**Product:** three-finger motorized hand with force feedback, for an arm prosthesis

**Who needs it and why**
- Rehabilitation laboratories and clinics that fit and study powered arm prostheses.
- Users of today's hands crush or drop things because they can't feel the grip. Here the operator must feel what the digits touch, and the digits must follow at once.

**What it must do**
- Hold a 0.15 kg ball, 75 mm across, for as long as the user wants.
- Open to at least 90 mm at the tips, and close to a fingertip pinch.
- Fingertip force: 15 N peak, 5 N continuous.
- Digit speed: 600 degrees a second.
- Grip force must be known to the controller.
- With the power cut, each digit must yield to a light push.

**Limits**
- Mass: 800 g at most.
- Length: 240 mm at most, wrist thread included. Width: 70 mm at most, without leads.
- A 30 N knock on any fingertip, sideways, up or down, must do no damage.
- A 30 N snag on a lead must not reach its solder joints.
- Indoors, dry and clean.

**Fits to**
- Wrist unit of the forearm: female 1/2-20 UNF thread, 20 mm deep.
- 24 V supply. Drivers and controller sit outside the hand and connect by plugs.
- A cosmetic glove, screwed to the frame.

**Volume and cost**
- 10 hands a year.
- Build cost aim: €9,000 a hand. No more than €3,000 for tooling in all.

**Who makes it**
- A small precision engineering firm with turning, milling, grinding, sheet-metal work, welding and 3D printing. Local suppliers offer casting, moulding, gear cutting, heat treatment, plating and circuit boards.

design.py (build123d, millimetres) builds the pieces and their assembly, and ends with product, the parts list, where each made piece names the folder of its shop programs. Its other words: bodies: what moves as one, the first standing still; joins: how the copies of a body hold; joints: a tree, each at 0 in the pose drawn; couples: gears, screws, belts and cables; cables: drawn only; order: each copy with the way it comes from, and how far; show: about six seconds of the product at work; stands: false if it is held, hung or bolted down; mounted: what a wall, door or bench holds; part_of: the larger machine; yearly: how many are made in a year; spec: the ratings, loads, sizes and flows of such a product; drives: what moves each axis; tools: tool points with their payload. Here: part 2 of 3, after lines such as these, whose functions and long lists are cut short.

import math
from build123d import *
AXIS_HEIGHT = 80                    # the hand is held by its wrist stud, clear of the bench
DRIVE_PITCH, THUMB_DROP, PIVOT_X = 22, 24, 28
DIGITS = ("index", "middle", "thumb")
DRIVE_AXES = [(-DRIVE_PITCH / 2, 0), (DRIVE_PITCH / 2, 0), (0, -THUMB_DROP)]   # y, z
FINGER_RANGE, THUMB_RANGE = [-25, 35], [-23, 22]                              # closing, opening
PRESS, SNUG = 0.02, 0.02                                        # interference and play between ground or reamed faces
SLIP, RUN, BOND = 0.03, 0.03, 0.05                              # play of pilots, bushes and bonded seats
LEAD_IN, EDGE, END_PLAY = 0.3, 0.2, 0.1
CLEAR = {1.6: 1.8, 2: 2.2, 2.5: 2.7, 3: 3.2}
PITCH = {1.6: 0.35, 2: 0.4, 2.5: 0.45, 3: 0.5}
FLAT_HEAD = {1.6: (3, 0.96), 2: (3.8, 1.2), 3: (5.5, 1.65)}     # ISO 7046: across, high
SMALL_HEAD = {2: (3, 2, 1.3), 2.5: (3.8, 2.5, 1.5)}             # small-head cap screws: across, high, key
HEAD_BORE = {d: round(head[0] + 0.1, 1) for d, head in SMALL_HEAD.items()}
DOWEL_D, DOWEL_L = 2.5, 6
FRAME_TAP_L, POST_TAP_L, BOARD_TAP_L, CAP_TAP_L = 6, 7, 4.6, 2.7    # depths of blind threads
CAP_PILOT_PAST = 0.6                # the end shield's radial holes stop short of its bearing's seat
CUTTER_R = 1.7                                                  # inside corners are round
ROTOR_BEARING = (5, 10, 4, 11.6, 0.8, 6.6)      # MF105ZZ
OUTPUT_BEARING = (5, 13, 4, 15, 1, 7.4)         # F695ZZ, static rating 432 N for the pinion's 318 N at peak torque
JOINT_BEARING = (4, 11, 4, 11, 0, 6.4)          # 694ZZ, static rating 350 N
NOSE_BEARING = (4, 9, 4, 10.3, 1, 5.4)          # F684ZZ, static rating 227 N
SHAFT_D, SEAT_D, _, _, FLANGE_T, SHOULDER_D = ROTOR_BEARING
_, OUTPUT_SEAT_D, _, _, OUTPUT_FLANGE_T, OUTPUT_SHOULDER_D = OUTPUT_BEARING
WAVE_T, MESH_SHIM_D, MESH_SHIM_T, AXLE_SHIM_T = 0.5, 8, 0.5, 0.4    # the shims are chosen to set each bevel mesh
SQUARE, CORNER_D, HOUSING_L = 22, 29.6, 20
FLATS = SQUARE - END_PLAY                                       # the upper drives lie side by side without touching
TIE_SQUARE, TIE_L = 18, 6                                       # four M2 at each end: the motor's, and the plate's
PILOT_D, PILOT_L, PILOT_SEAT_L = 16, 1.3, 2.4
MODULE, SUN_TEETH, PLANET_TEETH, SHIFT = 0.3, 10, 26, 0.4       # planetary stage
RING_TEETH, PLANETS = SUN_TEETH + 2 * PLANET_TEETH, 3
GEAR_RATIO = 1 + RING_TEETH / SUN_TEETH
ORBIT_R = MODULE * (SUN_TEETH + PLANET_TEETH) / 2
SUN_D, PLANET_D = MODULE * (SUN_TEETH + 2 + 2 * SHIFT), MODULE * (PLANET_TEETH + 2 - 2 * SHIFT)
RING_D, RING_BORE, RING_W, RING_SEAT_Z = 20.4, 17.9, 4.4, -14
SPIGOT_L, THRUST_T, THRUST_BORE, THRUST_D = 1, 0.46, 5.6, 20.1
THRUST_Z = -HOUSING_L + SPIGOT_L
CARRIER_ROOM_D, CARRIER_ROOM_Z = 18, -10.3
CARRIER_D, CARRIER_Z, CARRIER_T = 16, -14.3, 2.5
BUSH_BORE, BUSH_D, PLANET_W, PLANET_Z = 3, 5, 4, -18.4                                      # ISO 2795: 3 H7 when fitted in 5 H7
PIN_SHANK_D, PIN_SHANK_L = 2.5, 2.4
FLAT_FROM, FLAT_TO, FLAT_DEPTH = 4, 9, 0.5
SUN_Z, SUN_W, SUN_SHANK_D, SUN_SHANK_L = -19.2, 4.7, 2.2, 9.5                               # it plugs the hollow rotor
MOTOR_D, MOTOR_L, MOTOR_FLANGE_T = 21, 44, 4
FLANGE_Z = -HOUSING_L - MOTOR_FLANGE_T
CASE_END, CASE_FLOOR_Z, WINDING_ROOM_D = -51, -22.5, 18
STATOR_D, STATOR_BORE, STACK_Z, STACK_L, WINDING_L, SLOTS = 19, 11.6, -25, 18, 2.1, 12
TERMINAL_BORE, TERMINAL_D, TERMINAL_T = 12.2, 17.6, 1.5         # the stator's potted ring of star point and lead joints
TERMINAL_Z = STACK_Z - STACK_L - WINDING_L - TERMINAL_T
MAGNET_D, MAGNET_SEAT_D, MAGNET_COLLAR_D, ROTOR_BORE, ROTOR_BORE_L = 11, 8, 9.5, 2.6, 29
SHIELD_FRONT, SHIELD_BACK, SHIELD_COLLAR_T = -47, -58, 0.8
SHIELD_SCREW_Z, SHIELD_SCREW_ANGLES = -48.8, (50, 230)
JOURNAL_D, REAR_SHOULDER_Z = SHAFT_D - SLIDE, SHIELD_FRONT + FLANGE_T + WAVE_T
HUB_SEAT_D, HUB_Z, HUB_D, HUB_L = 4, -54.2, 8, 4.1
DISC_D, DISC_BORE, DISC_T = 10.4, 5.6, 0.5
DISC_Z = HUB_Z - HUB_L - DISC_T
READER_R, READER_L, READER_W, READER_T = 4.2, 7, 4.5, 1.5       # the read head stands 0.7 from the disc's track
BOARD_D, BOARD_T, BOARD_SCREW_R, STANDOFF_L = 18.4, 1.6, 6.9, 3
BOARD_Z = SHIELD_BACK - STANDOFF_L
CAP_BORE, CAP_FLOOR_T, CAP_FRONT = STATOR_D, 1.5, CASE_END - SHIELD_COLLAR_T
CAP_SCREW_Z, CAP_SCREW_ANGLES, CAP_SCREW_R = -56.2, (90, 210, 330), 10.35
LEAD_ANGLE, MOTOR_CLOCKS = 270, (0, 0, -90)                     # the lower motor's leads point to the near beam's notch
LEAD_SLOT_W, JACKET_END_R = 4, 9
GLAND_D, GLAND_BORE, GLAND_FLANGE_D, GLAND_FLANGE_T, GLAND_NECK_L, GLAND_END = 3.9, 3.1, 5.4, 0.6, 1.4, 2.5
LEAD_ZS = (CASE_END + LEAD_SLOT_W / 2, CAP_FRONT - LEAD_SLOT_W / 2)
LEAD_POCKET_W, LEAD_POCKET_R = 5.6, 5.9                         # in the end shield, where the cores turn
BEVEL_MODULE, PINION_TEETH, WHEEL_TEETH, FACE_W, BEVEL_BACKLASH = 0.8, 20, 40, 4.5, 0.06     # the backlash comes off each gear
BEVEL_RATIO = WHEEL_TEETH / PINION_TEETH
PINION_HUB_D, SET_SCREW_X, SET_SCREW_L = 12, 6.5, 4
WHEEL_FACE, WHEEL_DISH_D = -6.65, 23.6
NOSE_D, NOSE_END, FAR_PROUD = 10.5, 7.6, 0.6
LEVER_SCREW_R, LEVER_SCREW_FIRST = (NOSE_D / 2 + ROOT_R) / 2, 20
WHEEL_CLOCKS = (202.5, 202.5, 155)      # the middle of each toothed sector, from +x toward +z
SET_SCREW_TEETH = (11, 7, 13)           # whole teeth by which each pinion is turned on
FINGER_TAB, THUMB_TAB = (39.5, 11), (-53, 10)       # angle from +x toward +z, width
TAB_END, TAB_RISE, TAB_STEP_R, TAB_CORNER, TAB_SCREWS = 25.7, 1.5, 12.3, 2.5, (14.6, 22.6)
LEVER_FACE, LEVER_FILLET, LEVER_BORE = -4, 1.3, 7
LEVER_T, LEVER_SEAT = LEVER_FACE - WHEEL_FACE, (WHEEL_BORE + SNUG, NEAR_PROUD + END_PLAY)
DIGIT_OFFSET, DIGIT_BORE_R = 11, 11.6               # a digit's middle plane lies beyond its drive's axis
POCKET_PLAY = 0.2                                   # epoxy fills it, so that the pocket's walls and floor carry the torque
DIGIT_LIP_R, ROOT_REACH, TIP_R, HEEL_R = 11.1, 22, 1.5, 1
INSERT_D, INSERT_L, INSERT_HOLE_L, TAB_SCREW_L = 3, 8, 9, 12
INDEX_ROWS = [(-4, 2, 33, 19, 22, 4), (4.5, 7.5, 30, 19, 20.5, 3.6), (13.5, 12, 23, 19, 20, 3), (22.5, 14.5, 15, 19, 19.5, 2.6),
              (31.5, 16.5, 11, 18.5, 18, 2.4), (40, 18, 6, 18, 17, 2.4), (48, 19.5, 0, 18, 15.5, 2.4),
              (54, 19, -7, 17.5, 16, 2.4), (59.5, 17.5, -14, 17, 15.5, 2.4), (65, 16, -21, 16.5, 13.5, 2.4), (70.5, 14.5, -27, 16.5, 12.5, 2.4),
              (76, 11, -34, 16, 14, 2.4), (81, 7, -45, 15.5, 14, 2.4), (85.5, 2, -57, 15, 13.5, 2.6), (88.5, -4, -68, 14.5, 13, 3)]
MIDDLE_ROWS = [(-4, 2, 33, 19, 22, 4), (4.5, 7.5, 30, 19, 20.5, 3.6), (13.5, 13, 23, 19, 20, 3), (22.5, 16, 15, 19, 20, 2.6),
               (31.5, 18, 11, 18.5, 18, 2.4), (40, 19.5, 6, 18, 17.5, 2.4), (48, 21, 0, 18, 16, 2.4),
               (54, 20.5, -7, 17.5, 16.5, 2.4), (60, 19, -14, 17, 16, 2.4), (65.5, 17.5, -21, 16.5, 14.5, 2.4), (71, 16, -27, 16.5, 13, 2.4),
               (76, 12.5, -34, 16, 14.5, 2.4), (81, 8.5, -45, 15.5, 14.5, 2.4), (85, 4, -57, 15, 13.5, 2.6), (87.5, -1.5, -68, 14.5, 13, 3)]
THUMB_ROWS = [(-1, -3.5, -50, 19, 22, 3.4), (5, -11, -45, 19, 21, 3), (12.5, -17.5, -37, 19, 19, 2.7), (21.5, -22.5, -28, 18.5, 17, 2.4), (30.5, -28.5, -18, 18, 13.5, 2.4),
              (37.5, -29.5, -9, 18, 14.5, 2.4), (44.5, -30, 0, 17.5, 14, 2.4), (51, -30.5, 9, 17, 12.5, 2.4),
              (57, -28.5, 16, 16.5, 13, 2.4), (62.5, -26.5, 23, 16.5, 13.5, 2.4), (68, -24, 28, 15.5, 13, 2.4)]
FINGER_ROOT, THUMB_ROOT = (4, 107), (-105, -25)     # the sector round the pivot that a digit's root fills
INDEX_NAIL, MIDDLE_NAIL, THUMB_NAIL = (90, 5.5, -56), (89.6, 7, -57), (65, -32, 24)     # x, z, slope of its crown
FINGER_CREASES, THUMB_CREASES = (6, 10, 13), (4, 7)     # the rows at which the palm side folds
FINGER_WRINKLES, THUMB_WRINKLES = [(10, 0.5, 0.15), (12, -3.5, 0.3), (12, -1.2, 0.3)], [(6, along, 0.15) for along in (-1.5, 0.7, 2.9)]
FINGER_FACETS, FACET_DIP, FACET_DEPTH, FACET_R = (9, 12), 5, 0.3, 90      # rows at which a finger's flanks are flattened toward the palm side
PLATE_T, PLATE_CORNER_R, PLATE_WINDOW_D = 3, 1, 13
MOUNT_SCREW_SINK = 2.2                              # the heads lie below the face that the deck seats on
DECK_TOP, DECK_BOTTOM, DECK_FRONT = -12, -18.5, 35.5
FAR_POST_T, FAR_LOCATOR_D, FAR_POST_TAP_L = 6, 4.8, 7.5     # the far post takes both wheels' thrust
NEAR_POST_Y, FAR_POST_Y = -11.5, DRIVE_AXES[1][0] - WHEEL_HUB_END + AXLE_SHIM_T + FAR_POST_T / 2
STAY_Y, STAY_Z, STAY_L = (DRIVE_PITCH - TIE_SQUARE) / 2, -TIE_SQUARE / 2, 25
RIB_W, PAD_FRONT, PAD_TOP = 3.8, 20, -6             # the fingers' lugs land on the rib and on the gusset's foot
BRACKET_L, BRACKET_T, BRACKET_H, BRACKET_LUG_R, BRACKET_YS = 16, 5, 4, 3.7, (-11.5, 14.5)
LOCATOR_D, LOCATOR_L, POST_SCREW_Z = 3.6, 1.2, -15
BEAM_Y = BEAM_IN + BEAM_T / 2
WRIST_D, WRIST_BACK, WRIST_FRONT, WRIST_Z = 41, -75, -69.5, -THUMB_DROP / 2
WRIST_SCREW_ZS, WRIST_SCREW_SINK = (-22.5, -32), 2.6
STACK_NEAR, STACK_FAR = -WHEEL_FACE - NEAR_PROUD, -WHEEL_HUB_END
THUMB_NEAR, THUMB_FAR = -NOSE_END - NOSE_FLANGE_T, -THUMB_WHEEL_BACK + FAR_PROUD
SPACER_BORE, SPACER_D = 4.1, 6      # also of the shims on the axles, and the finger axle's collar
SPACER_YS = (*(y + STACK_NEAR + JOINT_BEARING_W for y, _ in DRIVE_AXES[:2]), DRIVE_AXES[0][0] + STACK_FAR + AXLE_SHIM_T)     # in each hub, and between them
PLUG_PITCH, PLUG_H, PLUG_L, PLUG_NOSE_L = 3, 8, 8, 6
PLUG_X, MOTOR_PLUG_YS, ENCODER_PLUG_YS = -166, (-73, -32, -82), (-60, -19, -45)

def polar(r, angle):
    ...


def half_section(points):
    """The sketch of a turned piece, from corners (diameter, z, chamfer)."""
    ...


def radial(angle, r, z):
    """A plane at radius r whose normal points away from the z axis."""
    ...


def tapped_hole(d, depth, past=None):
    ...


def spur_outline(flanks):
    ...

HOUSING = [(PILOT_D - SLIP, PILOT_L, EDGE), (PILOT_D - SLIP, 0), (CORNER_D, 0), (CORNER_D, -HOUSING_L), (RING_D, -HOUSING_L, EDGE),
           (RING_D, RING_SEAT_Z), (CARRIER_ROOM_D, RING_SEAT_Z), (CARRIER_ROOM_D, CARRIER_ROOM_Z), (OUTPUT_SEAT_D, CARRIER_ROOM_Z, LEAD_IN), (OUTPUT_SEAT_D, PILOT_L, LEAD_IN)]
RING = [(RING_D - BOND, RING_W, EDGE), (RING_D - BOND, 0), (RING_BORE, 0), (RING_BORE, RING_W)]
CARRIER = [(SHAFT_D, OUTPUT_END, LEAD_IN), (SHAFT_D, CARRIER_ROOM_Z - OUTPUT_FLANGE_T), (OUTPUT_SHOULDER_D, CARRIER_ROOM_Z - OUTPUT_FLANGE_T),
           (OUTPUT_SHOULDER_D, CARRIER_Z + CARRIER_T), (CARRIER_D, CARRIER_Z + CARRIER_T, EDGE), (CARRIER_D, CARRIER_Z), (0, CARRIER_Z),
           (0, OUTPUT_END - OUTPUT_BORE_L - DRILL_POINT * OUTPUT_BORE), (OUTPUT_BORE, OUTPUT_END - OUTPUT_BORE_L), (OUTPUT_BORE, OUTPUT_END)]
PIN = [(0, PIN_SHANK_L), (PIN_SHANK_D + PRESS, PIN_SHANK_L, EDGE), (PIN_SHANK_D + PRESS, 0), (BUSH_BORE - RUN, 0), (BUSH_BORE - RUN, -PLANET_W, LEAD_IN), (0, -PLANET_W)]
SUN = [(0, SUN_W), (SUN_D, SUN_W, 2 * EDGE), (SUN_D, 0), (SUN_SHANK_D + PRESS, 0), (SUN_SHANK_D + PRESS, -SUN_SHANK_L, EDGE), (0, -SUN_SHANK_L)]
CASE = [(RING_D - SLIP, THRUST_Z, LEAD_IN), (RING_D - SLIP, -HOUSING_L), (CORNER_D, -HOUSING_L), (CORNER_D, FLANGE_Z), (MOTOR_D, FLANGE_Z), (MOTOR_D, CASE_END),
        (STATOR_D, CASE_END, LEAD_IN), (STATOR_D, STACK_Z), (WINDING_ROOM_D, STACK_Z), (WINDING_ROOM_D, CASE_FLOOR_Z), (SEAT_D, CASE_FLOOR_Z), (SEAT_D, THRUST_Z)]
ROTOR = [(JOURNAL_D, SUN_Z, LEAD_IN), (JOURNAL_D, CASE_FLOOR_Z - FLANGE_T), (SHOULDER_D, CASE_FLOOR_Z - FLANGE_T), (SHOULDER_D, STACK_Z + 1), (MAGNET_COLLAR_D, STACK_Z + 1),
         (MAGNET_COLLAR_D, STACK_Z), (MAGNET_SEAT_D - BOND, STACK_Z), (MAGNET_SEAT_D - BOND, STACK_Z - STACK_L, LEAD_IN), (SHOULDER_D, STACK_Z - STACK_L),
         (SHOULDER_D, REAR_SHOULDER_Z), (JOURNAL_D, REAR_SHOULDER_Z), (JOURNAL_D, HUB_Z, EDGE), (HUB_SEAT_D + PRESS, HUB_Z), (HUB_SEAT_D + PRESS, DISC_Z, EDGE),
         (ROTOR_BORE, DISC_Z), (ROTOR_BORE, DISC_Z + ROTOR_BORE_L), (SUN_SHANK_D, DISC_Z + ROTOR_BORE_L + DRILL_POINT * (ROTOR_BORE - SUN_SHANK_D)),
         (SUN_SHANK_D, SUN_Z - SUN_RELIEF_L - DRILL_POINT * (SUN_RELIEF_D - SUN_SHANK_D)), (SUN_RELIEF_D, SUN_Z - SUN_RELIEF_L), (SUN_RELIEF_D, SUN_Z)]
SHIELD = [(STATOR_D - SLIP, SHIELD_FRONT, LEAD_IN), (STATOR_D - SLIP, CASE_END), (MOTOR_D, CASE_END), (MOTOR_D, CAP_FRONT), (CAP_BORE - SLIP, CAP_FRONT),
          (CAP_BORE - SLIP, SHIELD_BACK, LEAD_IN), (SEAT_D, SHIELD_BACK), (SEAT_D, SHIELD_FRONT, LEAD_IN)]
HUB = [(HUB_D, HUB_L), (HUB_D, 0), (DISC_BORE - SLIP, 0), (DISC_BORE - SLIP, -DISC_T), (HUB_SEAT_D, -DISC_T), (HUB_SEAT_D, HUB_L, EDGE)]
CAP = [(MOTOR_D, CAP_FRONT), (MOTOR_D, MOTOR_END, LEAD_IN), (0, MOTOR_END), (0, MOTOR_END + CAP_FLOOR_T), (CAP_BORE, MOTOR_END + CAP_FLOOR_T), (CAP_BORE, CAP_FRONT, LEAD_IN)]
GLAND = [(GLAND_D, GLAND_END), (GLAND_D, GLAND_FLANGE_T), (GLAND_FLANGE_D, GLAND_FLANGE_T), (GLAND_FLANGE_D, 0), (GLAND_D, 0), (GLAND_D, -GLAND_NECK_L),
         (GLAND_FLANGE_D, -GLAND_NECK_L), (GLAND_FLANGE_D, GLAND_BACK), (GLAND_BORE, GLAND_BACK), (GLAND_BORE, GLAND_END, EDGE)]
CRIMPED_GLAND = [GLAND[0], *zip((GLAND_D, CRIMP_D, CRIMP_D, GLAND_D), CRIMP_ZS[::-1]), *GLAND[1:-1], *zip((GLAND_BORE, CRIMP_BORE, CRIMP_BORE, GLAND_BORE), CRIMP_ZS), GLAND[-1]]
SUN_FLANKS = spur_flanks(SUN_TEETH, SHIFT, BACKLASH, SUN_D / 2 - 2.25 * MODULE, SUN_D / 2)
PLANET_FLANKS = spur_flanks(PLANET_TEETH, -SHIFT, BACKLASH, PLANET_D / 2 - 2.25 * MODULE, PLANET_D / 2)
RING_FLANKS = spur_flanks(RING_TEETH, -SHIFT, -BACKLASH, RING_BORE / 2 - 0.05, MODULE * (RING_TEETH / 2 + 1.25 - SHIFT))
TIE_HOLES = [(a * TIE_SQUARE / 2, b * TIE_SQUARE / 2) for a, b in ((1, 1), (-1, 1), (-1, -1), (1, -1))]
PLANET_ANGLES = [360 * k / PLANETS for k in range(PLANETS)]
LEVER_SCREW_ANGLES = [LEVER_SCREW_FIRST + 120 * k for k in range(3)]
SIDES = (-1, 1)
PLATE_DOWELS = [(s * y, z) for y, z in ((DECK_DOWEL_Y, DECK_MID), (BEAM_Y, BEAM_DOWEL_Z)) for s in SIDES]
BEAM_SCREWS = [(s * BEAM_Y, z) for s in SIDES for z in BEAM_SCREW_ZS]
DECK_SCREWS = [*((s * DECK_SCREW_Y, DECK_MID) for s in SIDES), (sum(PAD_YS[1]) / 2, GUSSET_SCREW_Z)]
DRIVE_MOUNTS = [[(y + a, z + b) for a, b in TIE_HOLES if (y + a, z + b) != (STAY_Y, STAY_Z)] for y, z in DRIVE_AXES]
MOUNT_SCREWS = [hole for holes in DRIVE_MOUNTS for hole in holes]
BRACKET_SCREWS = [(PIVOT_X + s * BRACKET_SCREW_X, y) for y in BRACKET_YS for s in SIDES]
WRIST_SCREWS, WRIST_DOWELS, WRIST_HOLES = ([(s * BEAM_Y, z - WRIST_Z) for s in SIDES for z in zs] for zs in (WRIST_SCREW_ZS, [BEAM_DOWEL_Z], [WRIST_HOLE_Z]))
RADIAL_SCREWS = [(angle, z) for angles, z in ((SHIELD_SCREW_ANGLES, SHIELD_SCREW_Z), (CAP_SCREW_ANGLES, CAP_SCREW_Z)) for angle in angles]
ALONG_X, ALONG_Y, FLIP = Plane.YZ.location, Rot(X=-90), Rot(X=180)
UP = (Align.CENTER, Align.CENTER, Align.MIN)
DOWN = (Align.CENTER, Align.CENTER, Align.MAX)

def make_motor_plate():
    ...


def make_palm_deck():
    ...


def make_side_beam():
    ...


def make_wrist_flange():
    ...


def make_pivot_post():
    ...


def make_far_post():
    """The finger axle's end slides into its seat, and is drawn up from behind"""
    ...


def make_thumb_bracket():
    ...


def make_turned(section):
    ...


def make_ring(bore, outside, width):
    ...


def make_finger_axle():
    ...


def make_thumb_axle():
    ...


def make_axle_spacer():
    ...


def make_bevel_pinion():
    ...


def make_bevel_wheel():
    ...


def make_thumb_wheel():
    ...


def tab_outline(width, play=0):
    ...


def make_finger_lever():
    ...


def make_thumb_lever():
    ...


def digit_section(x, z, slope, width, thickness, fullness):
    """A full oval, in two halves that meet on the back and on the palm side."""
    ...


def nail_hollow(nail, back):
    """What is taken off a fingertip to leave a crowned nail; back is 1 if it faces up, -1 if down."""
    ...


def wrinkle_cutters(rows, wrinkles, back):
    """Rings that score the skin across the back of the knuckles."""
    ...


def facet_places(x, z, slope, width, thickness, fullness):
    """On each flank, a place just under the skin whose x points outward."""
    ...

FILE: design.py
def make_digit(rows, creases, wrinkles, facets, root, tab, nail, back):
    hollow, lines = nail_hollow(nail, back), wrinkle_cutters(rows, wrinkles, back)
    sections = [digit_section(*row) for row in rows]
    disc_face = Plane.XZ.offset(DIGIT_OFFSET + LEVER_FACE + POCKET_PLAY)
    floor = Plane.XZ.offset(DIGIT_OFFSET + WHEEL_FACE).rotated((0, -tab[0], 0))
    with BuildPart() as digit:
        for first, last in zip((0, *creases), (*creases, len(rows))):      # one loft from crease to crease
            loft(sections[first:last + 1])
        fillet(digit.faces().filter_by(GeomType.PLANE).sort_by(Axis.X)[-1].edges(), TIP_R)
        with BuildSketch(Plane.XZ):     # the root fills one sector round the pivot
            Polygon((0, 0), polar(ROOT_REACH, root[1]), *[polar(ROOT_REACH, root[1] + (360 + root[0] - root[1]) * k / 6) for k in range(1, 7)], align=None)
            Circle(DIGIT_LIP_R)
        extrude(amount=15, both=True, mode=Mode.SUBTRACT)
        heel = digit.faces().filter_by(GeomType.PLANE).sort_by(Axis.X)[0]
        fillet(heel.edges().filter_by(GeomType.BSPLINE), HEEL_R)
        with Locations(disc_face):      # room for lever, wheel and post, behind a lip
            Cylinder(DIGIT_BORE_R, 25, align=DOWN, mode=Mode.SUBTRACT)
        extrude(floor * tab_outline(tab[1], POCKET_PLAY), 10, mode=Mode.SUBTRACT)
        with Locations(*[floor * Pos(x, 0) for x in TAB_SCREWS]):
            Cylinder(INSERT_D / 2, INSERT_HOLE_L, align=DOWN, mode=Mode.SUBTRACT)
        add(hollow, mode=Mode.SUBTRACT)
        add(lines, mode=Mode.SUBTRACT)
        for row in facets:
            with Locations(*facet_places(*rows[row])):
                Sphere(FACET_R, align=(Align.MIN, Align.CENTER, Align.CENTER), mode=Mode.SUBTRACT)
    return digit.part


def make_index_finger():
    return make_digit(INDEX_ROWS, FINGER_CREASES, FINGER_WRINKLES, FINGER_FACETS, FINGER_ROOT, FINGER_TAB, INDEX_NAIL, 1)


def make_middle_finger():
    return make_digit(MIDDLE_ROWS, FINGER_CREASES, FINGER_WRINKLES, FINGER_FACETS, FINGER_ROOT, FINGER_TAB, MIDDLE_NAIL, 1)


def make_thumb():
    return make_digit(THUMB_ROWS, THUMB_CREASES, THUMB_WRINKLES, (), THUMB_ROOT, THUMB_TAB, THUMB_NAIL, -1)


# ---- Gearhead
def make_gear_housing():
    with BuildPart() as housing:
        revolve(half_section(HOUSING), Axis.Z)
        Box(FLATS, FLATS, 3 * HOUSING_L, mode=Mode.INTERSECT)
        with Locations(*[Pos(x, y) * end for x, y in TIE_HOLES for end in (Pos(), Pos(0, 0, -HOUSING_L) * FLIP)]):
            add(tapped_hole(2, FRAME_TAP_L), mode=Mode.SUBTRACT)
    return housing.part


def make_ring_gear():
    with BuildPart() as ring:
        revolve(half_section(RING), Axis.Z)
        extrude(spur_outline(RING_FLANKS), RING_W, mode=Mode.SUBTRACT)
    return ring.part


def make_planet_gear():
    with BuildPart() as planet:
        extrude(spur_outline(PLANET_FLANKS), PLANET_W)
        Hole(BUSH_D / 2)
    return planet.part


def make_sun_gear():
    with BuildPart() as sun:
        revolve(half_section(SUN), Axis.Z)
        with BuildSketch():
            Circle(SUN_D)
            add(spur_outline(SUN_FLANKS), mode=Mode.SUBTRACT)
        extrude(amount=SUN_W, mode=Mode.SUBTRACT)
    return sun.part


def make_planet_carrier():
    with BuildPart() as carrier:
        revolve(half_section(CARRIER), Axis.Z)
        with Locations(*[polar(ORBIT_R, angle) for angle in PLANET_ANGLES]):
            Hole(PIN_SHANK_D / 2)
        with Locations(radial(0, SHAFT_D / 2 - FLAT_DEPTH, (FLAT_FROM + FLAT_TO) / 2)):
            Box(FLAT_TO - FLAT_FROM, SHAFT_D, FLAT_DEPTH, align=UP, mode=Mode.SUBTRACT)
    return carrier.part


def make_planet_pin():
    return make_turned(PIN)


def make_thrust_washer():
    return make_ring(THRUST_BORE, THRUST_D, THRUST_T)


# ---- Motor
def lead_slot():
    """A slot that is open toward -x, round a lead at the origin."""
    with BuildSketch() as sketch:
        Circle(LEAD_SLOT_W / 2)
        Rectangle(LEAD_SLOT_W, LEAD_SLOT_W, align=(Align.MAX, Align.CENTER))
        split(bisect_by=Plane.YZ.offset(-LEAD_SLOT_W / 2))
    return sketch.sketch


def lead_exit(k, r):
    """A plane across a drive's power lead (0) or encoder lead (1), with its slot's mouth toward -x."""
    return radial(LEAD_ANGLE, r, LEAD_ZS[k]).location * Rot(Z=180 * k)


def make_motor_case():
    with BuildPart() as case:
        revolve(half_section(CASE), Axis.Z)
        Box(FLATS, FLATS, -3 * CASE_END, mode=Mode.INTERSECT)
        with Locations(*[Pos(x, y, FLANGE_Z) * FLIP for x, y in TIE_HOLES]):
            CounterBoreHole(CLEAR[2] / 2, HEAD_BORE[2] / 2, SMALL_HEAD[2][1])
        with Locations(*[radial(angle, CAP_SCREW_R, SHIELD_SCREW_Z) for angle in SHIELD_SCREW_ANGLES]):
            CounterSinkHole(CLEAR[1.6] / 2, FLAT_HEAD[1.6][0] / 2, 2, counter_sink_angle=90)
        extrude(lead_exit(0, MOTOR_D / 2) * lead_slot(), 2, both=True, mode=Mode.SUBTRACT)
    return case.part


def make_rotor_shaft():
    return make_turned(ROTOR)


def make_end_shield():
    with BuildPart() as shield:
        revolve(half_section(SHIELD), Axis.Z)
        with Locations(*[Pos(s * BOARD_SCREW_R, 0, SHIELD_BACK) * FLIP for s in SIDES]):
            add(tapped_hole(1.6, BOARD_TAP_L), mode=Mode.SUBTRACT)
        with Locations(*[radial(angle, CAP_BORE / 2, z) for angle, z in RADIAL_SCREWS]):
            add(tapped_hole(1.6, CAP_TAP_L, CAP_PILOT_PAST), mode=Mode.SUBTRACT)
        for floor, mouth in ((CASE_END, SHIELD_FRONT), (CAP_FRONT, SHIELD_BACK)):
            with BuildSketch(Plane.XY.offset(floor)):
                with PolarLocations(LEAD_POCKET_R, 1, LEAD_ANGLE):
                    RectangleRounded(MOTOR_D / 2, LEAD_POCKET_W, CUTTER_R, align=(Align.MIN, Align.CENTER))
            extrude(amount=mouth - floor, mode=Mode.SUBTRACT)
    return shield.part


def make_disc_hub():
    return make_turned(HUB)


def make_encoder_cap():
    with BuildPart() as cap:
        revolve(half_section(CAP), Axis.Z)
        with Locations(*[radial(angle, CAP_SCREW_R, CAP_SCREW_Z) for angle in CAP_SCREW_ANGLES]):
            CounterSinkHole(CLEAR[1.6] / 2, FLAT_HEAD[1.6][0] / 2, 2, counter_sink_angle=90)
        extrude(lead_exit(1, MOTOR_D / 2) * lead_slot(), 2, both=True, mode=Mode.SUBTRACT)
    return cap.part


def make_lead_gland(crimped=True):
    """The outer flange stands on z = 0. Two flats key it against the end shield's collar."""
    with BuildPart() as gland:
        revolve(half_section(CRIMPED_GLAND if crimped else GLAND), Axis.Z)
        Box(LEAD_SLOT_W, 2 * GLAND_FLANGE_D, 4 * GLAND_END, mode=Mode.INTERSECT)
    return gland.part


def make_encoder_board():
    with BuildPart() as board:
        Cylinder(BOARD_D / 2, BOARD_T, align=UP)
        with Locations(*[(s * BOARD_SCREW_R, 0) for s in SIDES]):
            Hole(CLEAR[1.6] / 2)
    return board.part


# ---- Bought parts
def make_stator():
    with BuildPart() as stator:
        Cylinder((STATOR_D - BOND) / 2, STACK_L, align=DOWN)
        Hole(STATOR_BORE / 2)
        with Locations((0, 0, -STACK_L / 2)):
            with PolarLocations(STATOR_BORE / 2, SLOTS, 180 / SLOTS):
                Box(1.6, 0.6, STACK_L, mode=Mode.SUBTRACT)      # slot openings
        with BuildSketch(Plane.YZ.offset(STATOR_BORE / 2 + 0.6)):     # one coil
            with Locations((0, -STACK_L / 2)):
                RectangleRounded(3.1, STACK_L + 2 * WINDING_L, 1.4)
        winding = extrude(amount=2.2, mode=Mode.PRIVATE)
        with PolarLocations(0, SLOTS):
            add(winding)
        with BuildSketch(Plane.XY.offset(TERMINAL_Z - STACK_Z)):
            Circle(TERMINAL_D / 2)
            Circle(TERMINAL_BORE / 2, mode=Mode.SUBTRACT)
        extrude(amount=TERMINAL_T + 0.5)
    return stator.part


def make_read_head():
    with BuildPart() as head:
        Box(READER_L, READER_W, READER_T, align=DOWN)
        with Locations((0, 0, -READER_T)):
            Box(READER_L / 2, READER_W / 2, 0.1, align=UP, mode=Mode.SUBTRACT)      # its window
    return head.part


def raceway(d, z, half):
    return [(d, z - half), (d - 0.6, z - half), (d - 0.6, z + half), (d, z + half)]


def make_outer_ring(bore, outside, width, flange_d, flange_t, inner_d):
    """Of a bearing, with its shields and its row of balls; z = 0 is the flange's seating face, or else the outer face."""
    rim = [(flange_d, flange_t), (flange_d, 0), (outside, 0)] if flange_t else [(outside, 0, EDGE)]
    back = flange_t - width
    return make_turned([*rim, (outside, back, EDGE), (outside - 1.4, back), (outside - 1.4, back + 0.2), (inner_d + 0.1, back + 0.2),
                        *raceway(inner_d + 0.1, back + width / 2, 0.5), (inner_d + 0.1, flange_t - 0.2), (outside - 1.4, flange_t - 0.2), (outside - 1.4, flange_t)])


def make_inner_ring(bore, outside, width, flange_d, flange_t, inner_d):
    back = flange_t - width
    return make_turned([(inner_d, back), *raceway(inner_d, back + width / 2, 0.52), (inner_d, flange_t), (bore, flange_t, 0.1), (bore, back, 0.1)])


def make_dowel(d, length):
    return make_turned([(0, 0), (d, 0, d / 10), (d, length, d / 10), (0, length)])


def cross_recess(span, top):
    with BuildPart() as recess:
        with BuildSketch(Plane.XY.offset(top)):
            Rectangle(span, span / 4)
            Rectangle(span / 4, span)
        extrude(amount=-0.45 * span)
        with Locations((0, 0, top)):
            Cone(span / 8, span / 2, 0.45 * span, align=DOWN, mode=Mode.INTERSECT)
    return recess.part


def make_flat_screw(d, length):
    across, recess = FLAT_HEAD[d][0], cross_recess(d, 0)
    with BuildPart() as screw:
        revolve(half_section([(0, 0), (across, 0), (d, (d - across) / 2), (d, -length, d / 10), (0, -length)]), Axis.Z)
        add(recess, mode=Mode.SUBTRACT)
    return screw.part


def make_pan_screw(d, length, across, high):
    recess = cross_recess(d, high)
    with BuildPart() as screw:
        Cylinder(across / 2, high, align=UP)
        fillet(screw.edges().sort_by(Axis.Z)[-1], high / 2)
        Cylinder(d / 2, length, align=DOWN)
        chamfer(screw.edges().sort_by(Axis.Z)[0], d / 10)
        add(recess, mode=Mode.SUBTRACT)
    return screw.part


def make_socket_screw(d, length, across, high, key):
    """A cap screw; with high = 0, a set screw."""
    with BuildPart() as screw:
        Cylinder(d / 2, length, align=DOWN)
        chamfer(screw.edges().sort_by(Axis.Z)[0], d / 10)
        if high:
            Cylinder(across / 2, high, align=UP)
        with BuildSketch(Plane.XY.offset(high)):
            RegularPolygon(key / 2, 6, major_radius=False)
        extrude(amount=-d / 2, mode=Mode.SUBTRACT)
    return screw.part


def make_plug(ways):
    """Two rows of keyed contact sleeves and a latch; the lead enters at x = 0."""
    with BuildPart() as plug:
        Box(PLUG_L, ways / 2 * PLUG_PITCH + 0.8, PLUG_H, align=(Align.MAX, Align.CENTER, Align.MIN))
        with BuildSketch(Plane.YZ.offset(-PLUG_L)) as sleeves:
            with Locations((0, PLUG_H / 2)):
                with GridLocations(PLUG_PITCH, PLUG_PITCH, ways // 2, 2):
                    Rectangle(2.5, 2.5)
            chamfer(sleeves.vertices().group_by(Axis.Y)[0], 0.6)
        extrude(amount=-PLUG_NOSE_L)
        with BuildSketch(Plane.XZ):
            Polygon((-3, PLUG_H), (-3, PLUG_H + 1), (0, PLUG_H + 1.6), (0, PLUG_H + 2.6), (-12, PLUG_H + 1.6), (-11, PLUG_H), (-10, PLUG_H), (-10, PLUG_H + 0.8),
                    (-5, PLUG_H + 0.8), (-5, PLUG_H), align=None)
        extrude(amount=1.5, both=True)
    return plug.part


# ---- Places
HAND = Pos(0, 0, AXIS_HEIGHT)
DRIVES = [HAND * Pos(0, y, z) * ALONG_X for y, z in DRIVE_AXES]
MOTORS = [drive * Rot(Z=clock) for drive, clock in zip(DRIVES, MOTOR_CLOCKS)]
JOINTS = [HAND * Pos(PIVOT_X, y, z) * Plane.XZ.location for y, z in DRIVE_AXES]
TAB_ANGLES = (FINGER_TAB[0], FINGER_TAB[0], THUMB_TAB[0])
WHEELS = [joint * Rot(Z=clock) for joint, clock in zip(JOINTS, WHEEL_CLOCKS)]
LEVERS = [joint * Pos(0, 0, WHEEL_FACE) * Rot(Z=angle) for joint, angle in zip(JOINTS, TAB_ANGLES)]
DIGIT_PLACES = [HAND * Pos(PIVOT_X, y + DIGIT_OFFSET, z) for y, z in DRIVE_AXES]
OUTPUT_CLOCKS = [BEVEL_RATIO * (180 - clock) + 360 / PINION_TEETH * (teeth - 0.5) for clock, teeth in zip(WHEEL_CLOCKS, SET_SCREW_TEETH)]
OUTPUTS = [drive * Rot(Z=clock) for drive, clock in zip(DRIVES, OUTPUT_CLOCKS)]
ROTORS = [drive * Rot(Z=180 / SUN_TEETH + clock * GEAR_RATIO) for drive, clock in zip(DRIVES, OUTPUT_CLOCKS)]
PLANET_PLACES = [drive * Rot(Z=clock + angle) * Pos(ORBIT_R, 0, PLANET_Z) * Rot(Z=-(clock + angle) * RING_TEETH / PLANET_TEETH)
                 for drive, clock in zip(DRIVES, OUTPUT_CLOCKS) for angle in PLANET_ANGLES]
OUTPUT_BEARINGS = [drive * Pos(0, 0, z) * way for drive in DRIVES for z, way in ((PILOT_L, Pos()), (CARRIER_ROOM_Z, FLIP))]
ROTOR_BEARINGS = [drive * Pos(0, 0, z) * way for drive in DRIVES for z, way in ((CASE_FLOOR_Z, FLIP), (SHIELD_FRONT, Pos()))]
JOINT_BEARINGS = [*(joint * Pos(0, 0, -y) * way for joint in JOINTS[:2] for y, way in ((STACK_NEAR, Pos()), (STACK_FAR, FLIP))), JOINTS[2] * Pos(0, 0, -THUMB_FAR) * FLIP]
AXLE_SHIMS = [*(joint * Pos(0, 0, -y - AXLE_SHIM_T) for joint, y in zip(JOINTS, (STACK_FAR, STACK_FAR, THUMB_FAR))), JOINTS[2] * Pos(0, 0, -THUMB_NEAR)]

BOARDS = [motor * Pos(0, 0, BOARD_Z) * FLIP for motor in MOTORS]
PLATE = HAND * ALONG_X
WRIST_PLACE = HAND * Pos(0, 0, WRIST_Z) * ALONG_X

if __name__ == "__main__":
    beam, spacer, bracket, wheel, pinion, lever = make_side_beam(), make_axle_spacer(), make_thumb_bracket(), make_bevel_wheel(), make_bevel_pinion(), make_finger_lever()
    housing, ring, planet, sun, carrier, thrust = make_gear_housing(), make_ring_gear(), make_planet_gear(), make_sun_gear(), make_planet_carrier(), make_thrust_washer()
    case, rotor, shield, hub, cap, board = make_motor_case(), make_rotor_shaft(), make_end_shield(), make_disc_hub(), make_encoder_cap(), make_encoder_board()
    stator, magnet, disc, standoff = make_stator(), make_ring(MAGNET_SEAT_D, MAGNET_D, STACK_L), make_ring(DISC_BORE, DISC_D, DISC_T), make_ring(CLEAR[1.6], 3, STANDOFF_L)
    rotor_outer, output_outer, joint_outer = (make_outer_ring(*sizes) for sizes in (ROTOR_BEARING, OUTPUT_BEARING, JOINT_BEARING))
    rotor_inner, output_inner, joint_inner = (make_inner_ring(*sizes) for sizes in (ROTOR_BEARING, OUTPUT_BEARING, JOINT_BEARING))
    rotor_wave, mesh_shim = make_ring(SHAFT_D + 0.1, SHOULDER_D + 0.4, WAVE_T), make_ring(SHAFT_D + 0.1, MESH_SHIM_D, MESH_SHIM_T)
    axle_shim = make_ring(SPACER_BORE, SPACER_D, AXLE_SHIM_T)
    dowel, planet_pin, insert = make_dowel(DOWEL_D, DOWEL_L), make_planet_pin(), make_turned([(INSERT_D, 0), (INSERT_D, -INSERT_L), (2, -INSERT_L), (2, 0)])
    tie_screw, post_screw, wrist_screw = (make_socket_screw(d, length, *SMALL_HEAD[d]) for d, length in ((2, TIE_L), (2, 8), (2.5, 8)))
    deck_screw, set_screw = make_socket_screw(2.5, 8, 4.5, 2.5, 2), make_socket_screw(3, SET_SCREW_L, 0, 0, 1.5)
    axle_screw, stay_screw, far_post_screw = make_socket_screw(2, 8, 3.8, 2, 1.5), make_socket_screw(2, STAY_L, 3.8, 2, 1.5), make_socket_screw(3, 12, 5.5, 3, 2.5)
    pan_screw, board_screw = make_pan_screw(2, 8, 4, 1.6), make_pan_screw(1.6, 8, 3.2, 1.3)
    lever_screw, tab_screw, cap_screw = make_flat_screw(3, 6), make_flat_screw(2, TAB_SCREW_L), make_flat_screw(1.6, 3)
    bush, gland, read_head = make_ring(BUSH_BORE, BUSH_D + PRESS, PLANET_W), make_lead_gland(), make_read_head()
    power_plug, encoder_plug = make_plug(4), make_plug(8)
    assembly = Compound(children=[
        PLATE * make_motor_plate(),  # Motor plate-1
        HAND * make_palm_deck(),  # Palm deck-1
        *[HAND * Pos(0, s * BEAM_Y, 0) * Plane.XZ.location * beam for s in SIDES],  # Side beam
        WRIST_PLACE * make_wrist_flange(),  # Wrist flange-1
        HAND * Pos(PIVOT_X, NEAR_POST_Y, 0) * make_pivot_post(),  # Pivot post-1
        HAND * Pos(PIVOT_X, FAR_POST_Y, 0) * make_far_post(),  # Far post-1
        *[HAND * Pos(PIVOT_X, y, -THUMB_DROP) * bracket for y in BRACKET_YS],  # Thumb bracket
        HAND * Pos(PIVOT_X, 0, 0) * ALONG_Y * make_finger_axle(),  # Finger axle-1
        HAND * Pos(PIVOT_X, 0, -THUMB_DROP) * ALONG_Y * make_thumb_axle(),  # Thumb axle-1
        *[HAND * Pos(PIVOT_X, y, 0) * ALONG_Y * spacer for y in SPACER_YS],  # Axle spacer
        HAND * Pos(PIVOT_X, FAR_POST_Y + FAR_POST_T / 2, 0) * ALONG_Y * axle_screw,  # Axle screw-1
        *[PLATE * Pos(y, z, PLATE_T - DOWEL_L if z < DECK_BOTTOM else 0) * dowel for y, z in PLATE_DOWELS],  # Frame dowel
        *[WRIST_PLACE * Pos(x, y, WRIST_FRONT - DOWEL_L / 2) * dowel for x, y in WRIST_DOWELS],  # Frame dowel
        *[PLATE * Pos(y, z, PLATE_T) * pan_screw for y, z in BEAM_SCREWS],  # Beam screw
        *[PLATE * Pos(y, z, 0) * FLIP * deck_screw for y, z in DECK_SCREWS],  # Deck screw
        PLATE * Pos(STAY_Y, STAY_Z, PAD_FRONT) * stay_screw,  # Stay screw-1
        *[WRIST_PLACE * Pos(x, y, WRIST_BACK + WRIST_SCREW_SINK) * FLIP * wrist_screw for x, y in WRIST_SCREWS],  # Wrist screw
        HAND * Pos(PIVOT_X, NEAR_POST_Y, POST_SCREW_Z) * FLIP * post_screw,  # Post screw-1
        HAND * Pos(PIVOT_X, FAR_POST_Y, DECK_BOTTOM) * FLIP * far_post_screw,  # Far post screw-1
        *[HAND * Pos(x, y, DECK_BOTTOM - BRACKET_H) * FLIP * pan_screw for x, y in BRACKET_SCREWS],  # Bracket screw
        DIGIT_PLACES[0] * make_index_finger(),  # Index finger-1
        DIGIT_PLACES[1] * make_middle_finger(),  # Middle finger-1
        DIGIT_PLACES[2] * make_thumb(),  # Thumb-1
        *[place * lever for place in LEVERS[:2]],  # Finger lever
        LEVERS[2] * make_thumb_lever(),  # Thumb lever-1
        *[place * Pos(x, 0, 0) * insert for place in LEVERS for x in TAB_SCREWS],  # Insert
        *[place * Pos(x, 0, LEVER_T + TAB_RISE) * tab_screw for place in LEVERS for x in TAB_SCREWS],  # Tab screw
        *[place * wheel for place in WHEELS[:2]],  # Bevel wheel
        WHEELS[2] * make_thumb_wheel(),  # Thumb wheel-1
        *[place * Pos(*polar(LEVER_SCREW_R, angle), LEVER_FACE) * lever_screw for place in WHEELS for angle in LEVER_SCREW_ANGLES],  # Lever screw
        *[place * joint_outer for place in JOINT_BEARINGS],  # Joint bearing outer
        *[place * joint_inner for place in JOINT_BEARINGS],  # Joint bearing inner
        JOINTS[2] * Pos(0, 0, NOSE_END) * make_outer_ring(*NOSE_BEARING),  # Nose bearing outer-1
        JOINTS[2] * Pos(0, 0, NOSE_END) * make_inner_ring(*NOSE_BEARING),  # Nose bearing inner-1
        *[place * axle_shim for place in AXLE_SHIMS],  # Axle shim
        *[place * Pos(0, 0, PIVOT_X) * pinion for place in OUTPUTS],  # Bevel pinion
        *[place * radial(0, SHAFT_D / 2 - FLAT_DEPTH + SET_SCREW_L, SET_SCREW_X).location * set_screw for place in OUTPUTS],  # Set screw
        *[place * Pos(0, 0, PILOT_L + OUTPUT_FLANGE_T) * mesh_shim for place in OUTPUTS],  # Mesh shim
        *[place * housing for place in DRIVES],  # Gear housing
        *[PLATE * Pos(y, z, PLATE_T - MOUNT_SCREW_SINK) * tie_screw for y, z in MOUNT_SCREWS],  # Mount screw
        *[place * Pos(0, 0, RING_SEAT_Z - RING_W) * ring for place in DRIVES],  # Ring gear
        *[place * carrier for place in OUTPUTS],  # Planet carrier
        *[place * Pos(*polar(ORBIT_R, angle), CARRIER_Z) * planet_pin for place in OUTPUTS for angle in PLANET_ANGLES],  # Planet pin
        *[place * planet for place in PLANET_PLACES],  # Planet gear
        *[place * bush for place in PLANET_PLACES],  # Planet bush
        *[place * Pos(0, 0, SUN_Z) * sun for place in ROTORS],  # Sun gear
        *[place * Pos(0, 0, THRUST_Z) * thrust for place in DRIVES],  # Thrust washer
        *[place * output_outer for place in OUTPUT_BEARINGS],  # Output bearing outer
        *[place * output_inner for place in OUTPUT_BEARINGS],  # Output bearing inner
        *[place * rotor_outer for place in ROTOR_BEARINGS],  # Rotor bearing outer
        *[place * rotor_inner for place in ROTOR_BEARINGS],  # Rotor bearing inner
        *[place * case for place in MOTORS],  # Motor case
        *[place * Pos(x, y, FLANGE_Z + SMALL_HEAD[2][1]) * FLIP * tie_screw for place in DRIVES for x, y in TIE_HOLES],  # Tie screw
        *[place * Pos(0, 0, STACK_Z) * stator for place in MOTORS],  # Stator
        *[place * rotor for place in ROTORS],  # Rotor shaft
        *[place * Pos(0, 0, STACK_Z - STACK_L) * magnet for place in ROTORS],  # Rotor magnet
        *[place * Pos(0, 0, REAR_SHOULDER_Z - WAVE_T) * rotor_wave for place in ROTORS],  # Rotor wave washer
        *[place * shield for place in MOTORS],  # End shield
        *[place * radial(angle, CAP_SCREW_R, SHIELD_SCREW_Z).location * cap_screw for place in MOTORS for angle in SHIELD_SCREW_ANGLES],  # Shield screw
        *[place * Pos(0, 0, HUB_Z - HUB_L) * hub for place in ROTORS],  # Disc hub
        *[place * Pos(0, 0, DISC_Z) * disc for place in ROTORS],  # Code disc
        *[place * board for place in BOARDS],  # Encoder board
        *[place * Pos(0, -READER_R) * read_head for place in BOARDS],  # Read head
        *[place * Pos(s * BOARD_SCREW_R, 0, -STANDOFF_L) * standoff for place in BOARDS for s in SIDES],  # Board spacer
        *[place * Pos(s * BOARD_SCREW_R, 0, BOARD_T) * board_screw for place in BOARDS for s in SIDES],  # Board screw
        *[place * cap for place in MOTORS],  # Encoder cap
        *[place * radial(angle, CAP_SCREW_R, CAP_SCREW_Z).location * cap_screw for place in MOTORS for angle in CAP_SCREW_ANGLES],  # Cap screw
        *[place * lead_exit(k, MOTOR_D / 2) * gland for place in MOTORS for k in (0, 1)],  # Lead gland
        *[Pos(PLUG_X, y, 0) * power_plug for y in MOTOR_PLUG_YS],  # Motor plug
        *[Pos(PLUG_X, y, 0) * encoder_plug for y in ENCODER_PLUG_YS],  # Encoder plug
    ])


def made(name, material, finish, **more):
    return {name: {"folder": name.lower().replace(" ", "_"), "material": material, "finish": finish, **more}}


def screw(name, d, length, start=0, material="stainless steel 304", finish="stainless steel"):
    return {"bought": name, "material": material, "finish": finish,
            "threads": [{"male": True, "d": d, "pitch": PITCH[d], "from": [0, 0, -start], "to": [0, 0, -length]}]}


def flat_screw(d, length, finish="stainless steel"):
    return screw(f"ISO 7046 countersunk cross-recess screw M{d} x {length}", d, length, FLAT_HEAD[d][1], finish=finish)


def small_head_screw(d, length):
    return screw(f"small-head socket cap screw M{d} x {length}, class 12.9", d, length, 0, GEAR_STEEL, "blackened steel")


def bought(name, material, finish, grams):
    return {"bought": name, "material": material, "finish": finish, "grams": grams}


ALUMINIUM, GEAR_STEEL, SKIN = "aluminium 6061-T6", "alloy steel 42CrMo4", "#f6e6c8 plastic"
PIECES = {
    **{k: v for name in ("Motor plate", "Palm deck", "Side beam", "Wrist flange", "Pivot post", "Far post", "Thumb bracket", "Disc hub")
       for k, v in made(name, ALUMINIUM, "aluminium").items()},
    **{k: v for name in ("Gear housing", "End shield", "Encoder cap") for k, v in made(name, ALUMINIUM, "#161616 anodised").items()},
    **{k: v for name in ("Finger lever", "Thumb lever") for k, v in made(name, "aluminium 7075-T6", "aluminium").items()},
    **{k: v for name in ("Finger axle", "Thumb axle") for k, v in made(name, "stainless steel 420", "stainless steel").items()},
    **made("Axle spacer", "stainless steel 303", "stainless steel"),
    **{k: v for name in ("Bevel wheel", "Thumb wheel", "Bevel pinion") for k, v in made(name, GEAR_STEEL, "nickel").items()},
    **{k: v for name in ("Ring gear", "Planet gear", "Sun gear", "Planet carrier") for k, v in made(name, GEAR_STEEL, "steel").items()},
    **{k: v for name in ("Index finger", "Middle finger", "Thumb") for k, v in made(name, "ABS", SKIN).items()},
    **made("Planet pin", "bearing steel 100Cr6", "steel"),
    **made("Motor case", "free-cutting steel 11SMnPb30", "blackened steel"),
    **made("Rotor shaft", "stainless steel 430", "stainless steel"),
    **made("Thrust washer", "stainless spring steel 301", "stainless steel"),
    **made("Encoder board", "FR4", "green"),
    **made("Lead gland", "brass C260", "#161616 blackened brass", set=True),
    "Stator": bought("frameless brushless servo motor 19 x 18, 24 V 12 W, 0.04 Nm rated, 0.13 Nm peak", "electrical steel M270-35A", "copper", 25),
    "Rotor magnet": bought("frameless brushless servo motor 19 x 18, 24 V 12 W, 0.04 Nm rated, 0.13 Nm peak", "NdFeB", "nickel", 6),
    # Disc and read head are bought as one matched kit, by these ratings
    "Code disc": bought("reflective code disc 10.4 x 5.6 with index, of an optical encoder kit of 36,000 counts a turn", "glass", "chrome", 0.1),
    "Read head": bought("read head of that encoder kit, 5 V 30 mA, solder-on module with the usual five terminals: 0 V, Z, A, 5 V, B", "FR4", "black plastic", 0.1),
    "Output bearing outer": bought("flanged ball bearing F695ZZ 5 x 13 x 4", "bearing steel 100Cr6", "steel", 2),
    "Output bearing inner": bought("flanged ball bearing F695ZZ 5 x 13 x 4", "bearing steel 100Cr6", "steel", 0.7),
    "Rotor bearing outer": bought("flanged ball bearing MF105ZZ 5 x 10 x 4", "bearing steel 100Cr6", "steel", 1),
    "Rotor bearing inner": bought("flanged ball bearing MF105ZZ 5 x 10 x 4", "bearing steel 100Cr6", "steel", 0.4),
    "Joint bearing outer": bought("ball bearing 694ZZ 4 x 11 x 4", "bearing steel 100Cr6", "steel", 1.2),
    "Joint bearing inner": bought("ball bearing 694ZZ 4 x 11 x 4", "bearing steel 100Cr6", "steel", 0.55),
    "Nose bearing outer": bought("flanged ball bearing F684ZZ 4 x 9 x 4", "bearing steel 100Cr6", "steel", 0.8),
    "Nose bearing inner": bought("flanged ball bearing F684ZZ 4 x 9 x 4", "bearing steel 100Cr6", "steel", 0.3),
    # The wave washer is drawn flat, at its fitted height
    "Rotor wave washer": bought("wave washer 5.1 x 7, free height 0.8, fitted 0.5", "stainless spring steel 301", "stainless steel", 0.02),
    "Mesh shim": bought("shim ring 5 x 8 x 0.5", "stainless steel 304", "stainless steel", 0.12),
    "Axle shim": bought("shim ring 4 x 6 x 0.4", "stainless steel 304", "stainless steel", 0.04),
    "Planet bush": bought("sintered bronze bush ISO 2795 3 x 5 x 4, oiled", "sintered bronze", "bronze", 0.33),
    "Board spacer": bought("nylon spacer 1.8 x 3 x 3", "PA6", "white plastic", 0.02),
    "Motor plug": bought("Micro-Fit 3.0 keyed plug, 4 ways, 5 A", "PA6", "black plastic", 2),
    "Encoder plug": bought("Micro-Fit 3.0 keyed plug, 8 ways", "PA6", "black plastic", 3),
    "Frame dowel": {"bought": f"ISO2338 {DOWEL_D}x{DOWEL_L}"},
    "Insert": {"bought": f"INSERT M2x{INSERT_L}"},
    "Beam screw": {"bought": "ISO7045 M2x8", "finish": "stainless steel"},
    "Bracket screw": {"bought": "ISO7045 M2x8", "finish": "stainless steel"},
    "Board screw": {"bought": "ISO7045 M1.6x8"},
    "Deck screw": {"bought": "ISO4762 M2.5x8", "finish": "blackened steel"},      # class 12.9
    "Stay screw": {"bought": f"ISO4762 M2x{STAY_L}", "finish": "blackened steel"},      # class 12.9
    "Axle screw": {"bought": "ISO4762 M2x8", "finish": "blackened steel"},      # class 12.9
    "Far post screw": {"bought": "ISO4762 M3x12", "finish": "blackened steel"},
    "Wrist screw": small_head_screw(2.5, 8),
    "Set screw": {"bought": f"ISO4026 M3x{SET_SCREW_L}", "finish": "blackened steel"},
    **{name: screw(f"small-head socket cap screw M2 x {TIE_L}", 2, TIE_L) for name in ("Tie screw", "Mount screw")},
    "Post screw": small_head_screw(2, 8),
    "Lever screw": flat_screw(3, 6),
    "Tab screw": flat_screw(2, TAB_SCREW_L),
    **{name: flat_screw(1.6, 3, "blackened steel") for name in ("Shield screw", "Cap screw")},
}
TIPS = ("Index finger-1", "Middle finger-1", "Thumb-1")
LEVER_COPIES = ("Finger lever-1", "Finger lever-2", "Thumb lever-1")
WHEEL_COPIES = ("Bevel wheel-1", "Bevel wheel-2", "Thumb wheel-1")
WHEEL_BEARINGS = ((("Joint", 1), ("Joint", 2)), (("Joint", 3), ("Joint", 4)), (("Nose", 1), ("Joint", 5)))      # near, far
HINGE_AXES = ((0, -1, 0), (0, -1, 0), (0, 1, 0))        # a positive turn opens the hand
RANGES = (FINGER_RANGE, FINGER_RANGE, THUMB_RANGE)
MOTOR_RATED, MOTOR_PEAK, GEARHEAD_EFFICIENCY, BEVEL_EFFICIENCY = 0.04, 0.13, 0.9, 0.95
TORQUE_GAIN = GEAR_RATIO * GEARHEAD_EFFICIENCY * BEVEL_RATIO * BEVEL_EFFICIENCY
FROM_FRONT, FROM_REAR, FROM_NEAR, FROM_FAR, FROM_ABOVE, FROM_BELOW = (1, 0, 0), (-1, 0, 0), (0, -1, 0), (0, 1, 0), (0, 0, 1), (0, 0, -1)


def at(place):
    return list(place.position)


def copies(name, k, each=1):
    """The copies of a piece that belong to drive k."""
    return [f"{name}-{k * each + n + 1}" for n in range(each)]


def put(names, way, travel=15):
    return {"put": [names] if isinstance(names, str) else names, "from": list(way), "travel": travel}


def bearing(kind, number):
    return [f"{kind} bearing outer-{number}", f"{kind} bearing inner-{number}"]


def outward(angle):
    return (0, *polar(1, angle))


bodies, joins, joints, couples, drives = {"frame": ["Motor plate-1"]}, [], [], [], []
for k, digit in enumerate(DIGITS):
    n, planets, pins = k + 1, copies("Planet gear", k, PLANETS), copies("Planet pin", k, PLANETS)
    output, motor = f"{digit} output", f"{digit} rotor"
    bodies[digit] = [TIPS[k], LEVER_COPIES[k], WHEEL_COPIES[k], *copies("Insert", k, 2), *copies("Tab screw", k, 2),
                     *copies("Lever screw", k, 3), *(bearing(*which)[0] for which in WHEEL_BEARINGS[k])]
    bodies[output] = [f"Planet carrier-{n}", f"Bevel pinion-{n}", f"Set screw-{n}", f"Mesh shim-{n}", *pins, *copies("Output bearing inner", k, 2)]
    bodies[motor] = [f"{name}-{n}" for name in ("Rotor shaft", "Rotor magnet", "Sun gear", "Rotor wave washer", "Disc hub", "Code disc")] + copies("Rotor bearing inner", k, 2)
    joints += [{"name": digit, "type": "hinge", "on": "frame", "moves": digit, "at": at(JOINTS[k] * Pos(0, 0, WHEEL_FACE)), "axis": HINGE_AXES[k], "range": RANGES[k]},
               {"name": output, "type": "hinge", "on": "frame", "moves": output, "at": at(DRIVES[k]), "axis": FROM_FRONT},
               {"name": motor, "type": "hinge", "on": "frame", "moves": motor, "at": at(DRIVES[k] * Pos(0, 0, STACK_Z)), "axis": FROM_FRONT}]
    couples += [{"follows": output, "drive": digit, "ratio": BEVEL_RATIO * HINGE_AXES[k][1], "between": [f"Bevel pinion-{n}", WHEEL_COPIES[k]]},
                {"follows": motor, "drive": output, "ratio": GEAR_RATIO, "between": [f"Sun gear-{n}", planets[0]], "planet": True}]
    for j, gear in enumerate(planets):
        name = f"{digit} planet {j + 1}"
        bodies[name] = [gear, copies("Planet bush", k, PLANETS)[j]]
        joins.append([*bodies[name], "press"])
        joints.append({"name": name, "type": "hinge", "on": output, "moves": name, "at": at(PLANET_PLACES[k * PLANETS + j] * Pos(0, 0, PLANET_W / 2)), "axis": FROM_FRONT})
        couples.append({"follows": name, "drive": output, "ratio": -RING_TEETH / PLANET_TEETH, "between": [gear, f"Ring gear-{n}"], "planet": True})
    drives.append({"joint": digit, "by": [f"Stator-{n}", f"Rotor magnet-{n}"], "rated": round(MOTOR_RATED * TORQUE_GAIN, 2), "peak": round(MOTOR_PEAK * TORQUE_GAIN, 2),
                   "speed": 600, "brake": False})       # the controller's limit; 3,000 rpm at the motor is 1,250 degrees a second
    # "glue" is retaining compound, and epoxy in the digits' pockets. The inserts are melted into the digits with a hot tip, not pressed cold
    joins += [[f"Ring gear-{n}", f"Gear housing-{n}", "glue"], [f"Sun gear-{n}", f"Rotor shaft-{n}", "press"], [f"Disc hub-{n}", f"Rotor shaft-{n}", "press"],
              [LEVER_COPIES[k], TIPS[k], "glue"], [f"Read head-{n}", f"Encoder board-{n}", "solder"], [f"Stator-{n}", f"Motor case-{n}", "glue"],
              [f"Rotor magnet-{n}", f"Rotor shaft-{n}", "glue"], [f"Code disc-{n}", f"Disc hub-{n}", "glue"],
              *[[pin, f"Planet carrier-{n}", "press"] for pin in pins], *[[part, TIPS[k], "press"] for part in copies("Insert", k, 2)]]
joins += [["Thumb axle-1", "Thumb bracket-1", "press"],
          *[[f"Frame dowel-{n}", "Motor plate-1" if n < 5 else "Wrist flange-1", "press"] for n in range(1, 7)]]


def drive_steps(k):
    """A drive is built, closed and run in aside, and then screwed to the plate. Each gland is bonded and crimped on its lead beforehand;
    the encoder's lead is soldered from behind once its board is fast. The motor goes onto the upright gearhead while the output is rocked.
    No ball carries a press's force: the sun's end stands on the anvil for the disc hub, and the carrier for its bearings, which are pushed on by their inner rings."""
    n, digit, b = k + 1, DIGITS[k], 2 * k
    planets, glands = copies("Planet gear", k, PLANETS), copies("Lead gland", k, 2)
    radially = lambda name, angles: [put(copy, outward(angle + MOTOR_CLOCKS[k])) for copy, angle in zip(copies(name, k, len(angles)), angles)]
    return [
        {"group": f"{digit} rotor", "steps": [{"put": [f"Rotor shaft-{n}"]}, put(f"Sun gear-{n}", FROM_FRONT), put(f"Rotor magnet-{n}", FROM_REAR, 37)]},
        {"group": f"{digit} shield", "steps": [{"put": [f"End shield-{n}"]}, put(bearing("Rotor", b + 2), FROM_FRONT)]},
        {"group": f"{digit} board", "steps": [{"put": [f"Encoder board-{n}"]}, put(f"Read head-{n}", FROM_FRONT)]},
        {"group": f"{digit} motor", "steps": [
            {"put": [f"Motor case-{n}"]}, put(bearing("Rotor", b + 1), FROM_REAR, 35), put(f"Stator-{n}", FROM_REAR, 32), put(glands[0], FROM_REAR),
            put(f"@{digit} rotor", FROM_REAR, 42), put(f"Rotor wave washer-{n}", FROM_REAR), put(f"@{digit} shield", FROM_REAR), *radially("Shield screw", SHIELD_SCREW_ANGLES),
            put(f"Disc hub-{n}", FROM_REAR), put(f"Code disc-{n}", FROM_REAR), put(glands[1], FROM_REAR),
            put(copies("Board spacer", k, 2), FROM_REAR), put(f"@{digit} board", FROM_REAR), put(copies("Board screw", k, 2), FROM_REAR), put(f"Encoder cap-{n}", FROM_REAR, 20),
            *radially("Cap screw", CAP_SCREW_ANGLES)]},
        {"group": f"{digit} carrier", "steps": [{"put": [f"Planet carrier-{n}"]}, put(copies("Planet pin", k, PLANETS), FROM_REAR), put(bearing("Output", b + 2), FROM_FRONT, 30)]},
        *[{"group": gear.lower(), "steps": [{"put": [gear]}, put(bush, FROM_REAR)]} for gear, bush in zip(planets, copies("Planet bush", k, PLANETS))],
        {"group": f"{digit} drive", "steps": [
            {"put": [f"Gear housing-{n}"]}, put(f"Ring gear-{n}", FROM_REAR), put(f"@{digit} carrier", FROM_REAR, 38), put(bearing("Output", b + 1), FROM_FRONT, 20),
            *[put(f"@{gear.lower()}", FROM_REAR) for gear in planets], put(f"Thrust washer-{n}", FROM_REAR),
            put(f"@{digit} motor", FROM_REAR), put(copies("Tie screw", k, 4), FROM_REAR, 55)]},
        put(f"@{digit} drive", FROM_REAR, 90), put([f"Mount screw-{MOUNT_SCREWS.index(hole) + 1}" for hole in DRIVE_MOUNTS[k]], FROM_FRONT),
        put(f"Mesh shim-{n}", FROM_FRONT), put(f"Bevel pinion-{n}", FROM_FRONT), put(f"Set screw-{n}", outward(OUTPUT_CLOCKS[k]))]


def wheel_group(k):
    """A finger's wheel takes a spacer between its bearings; the middle finger goes onto its lever here, while the tab's screws can be reached."""
    near, far = WHEEL_BEARINGS[k]
    return {"group": f"{DIGITS[k]} wheel", "steps": [
        {"put": [WHEEL_COPIES[k]]}, put(bearing(*far), FROM_FAR), *[put(f"Axle spacer-{k + 1}", FROM_NEAR)] * (DIGITS[k] != "thumb"), put(bearing(*near), FROM_NEAR),
        put(LEVER_COPIES[k], FROM_NEAR, 20), put(copies("Lever screw", k, 3), FROM_NEAR, 20), *digit_steps(k) * (DIGITS[k] == "middle")]}


def digit_steps(k):
    """A digit slides onto its tab from the tip's side, with epoxy in its pocket and on its screws."""
    x, z = polar(1, TAB_ANGLES[k])
    return [{"group": DIGITS[k], "steps": [{"put": [TIPS[k]]}, put(copies("Insert", k, 2), FROM_NEAR)]}, put(f"@{DIGITS[k]}", (x, 0, z), 25), put(copies("Tab screw", k, 2), FROM_NEAR)]


# Every other screw goes in with medium thread locker; all gears are greased and run in
order = [
    {"put": ["Motor plate-1"]}, put(["Frame dowel-1", "Frame dowel-2"], FROM_FRONT),
    *drive_steps(2), *drive_steps(1), *drive_steps(0),
    put(copies("Side beam", 0, 2), FROM_BELOW, 20), put(["Frame dowel-3", "Frame dowel-4"], FROM_FRONT), put(copies("Beam screw", 0, 4), FROM_FRONT, 25),
    *[wheel_group(k) for k in range(3)],
    {"group": "knuckles", "steps": [
        {"put": ["Finger axle-1"]}, put("@index wheel", FROM_FAR, 45), put("Axle shim-1", FROM_FAR, 30), put("Axle spacer-3", FROM_FAR, 30),
        put("@middle wheel", FROM_FAR, 25), put("Axle shim-2", FROM_FAR), put("Far post-1", FROM_FAR), put("Axle screw-1", FROM_FAR), put("Pivot post-1", FROM_NEAR)]},
    {"group": "thumb joint", "steps": [
        {"put": ["Thumb axle-1"]}, put("Thumb bracket-1", FROM_NEAR), put("Axle shim-4", FROM_FAR, 27), put("@thumb wheel", FROM_FAR, 27), put("Axle shim-3", FROM_FAR),
        put("Thumb bracket-2", FROM_FAR)]},
    {"group": "palm", "steps": [
        {"put": ["Palm deck-1"]}, put("@knuckles", FROM_ABOVE, 25), put(["Post screw-1", "Far post screw-1"], FROM_BELOW),
        put("@thumb joint", FROM_BELOW, 25), put(copies("Bracket screw", 0, 4), FROM_BELOW)]},
    put("@palm", FROM_FRONT, 25), put(copies("Deck screw", 0, 3), FROM_REAR, 12), put("Stay screw-1", FROM_FRONT, 30),
    *digit_steps(0), *digit_steps(2),
    {"group": "wrist", "steps": [{"put": ["Wrist flange-1"]}, put(["Frame dowel-5", "Frame dowel-6"], FROM_FRONT)]},
    put("@wrist", FROM_REAR), put(copies("Wrist screw", 0, 4), FROM_REAR, 25),
    put(copies("Motor plug", 0, 3) + copies("Encoder plug", 0, 3), FROM_REAR)]
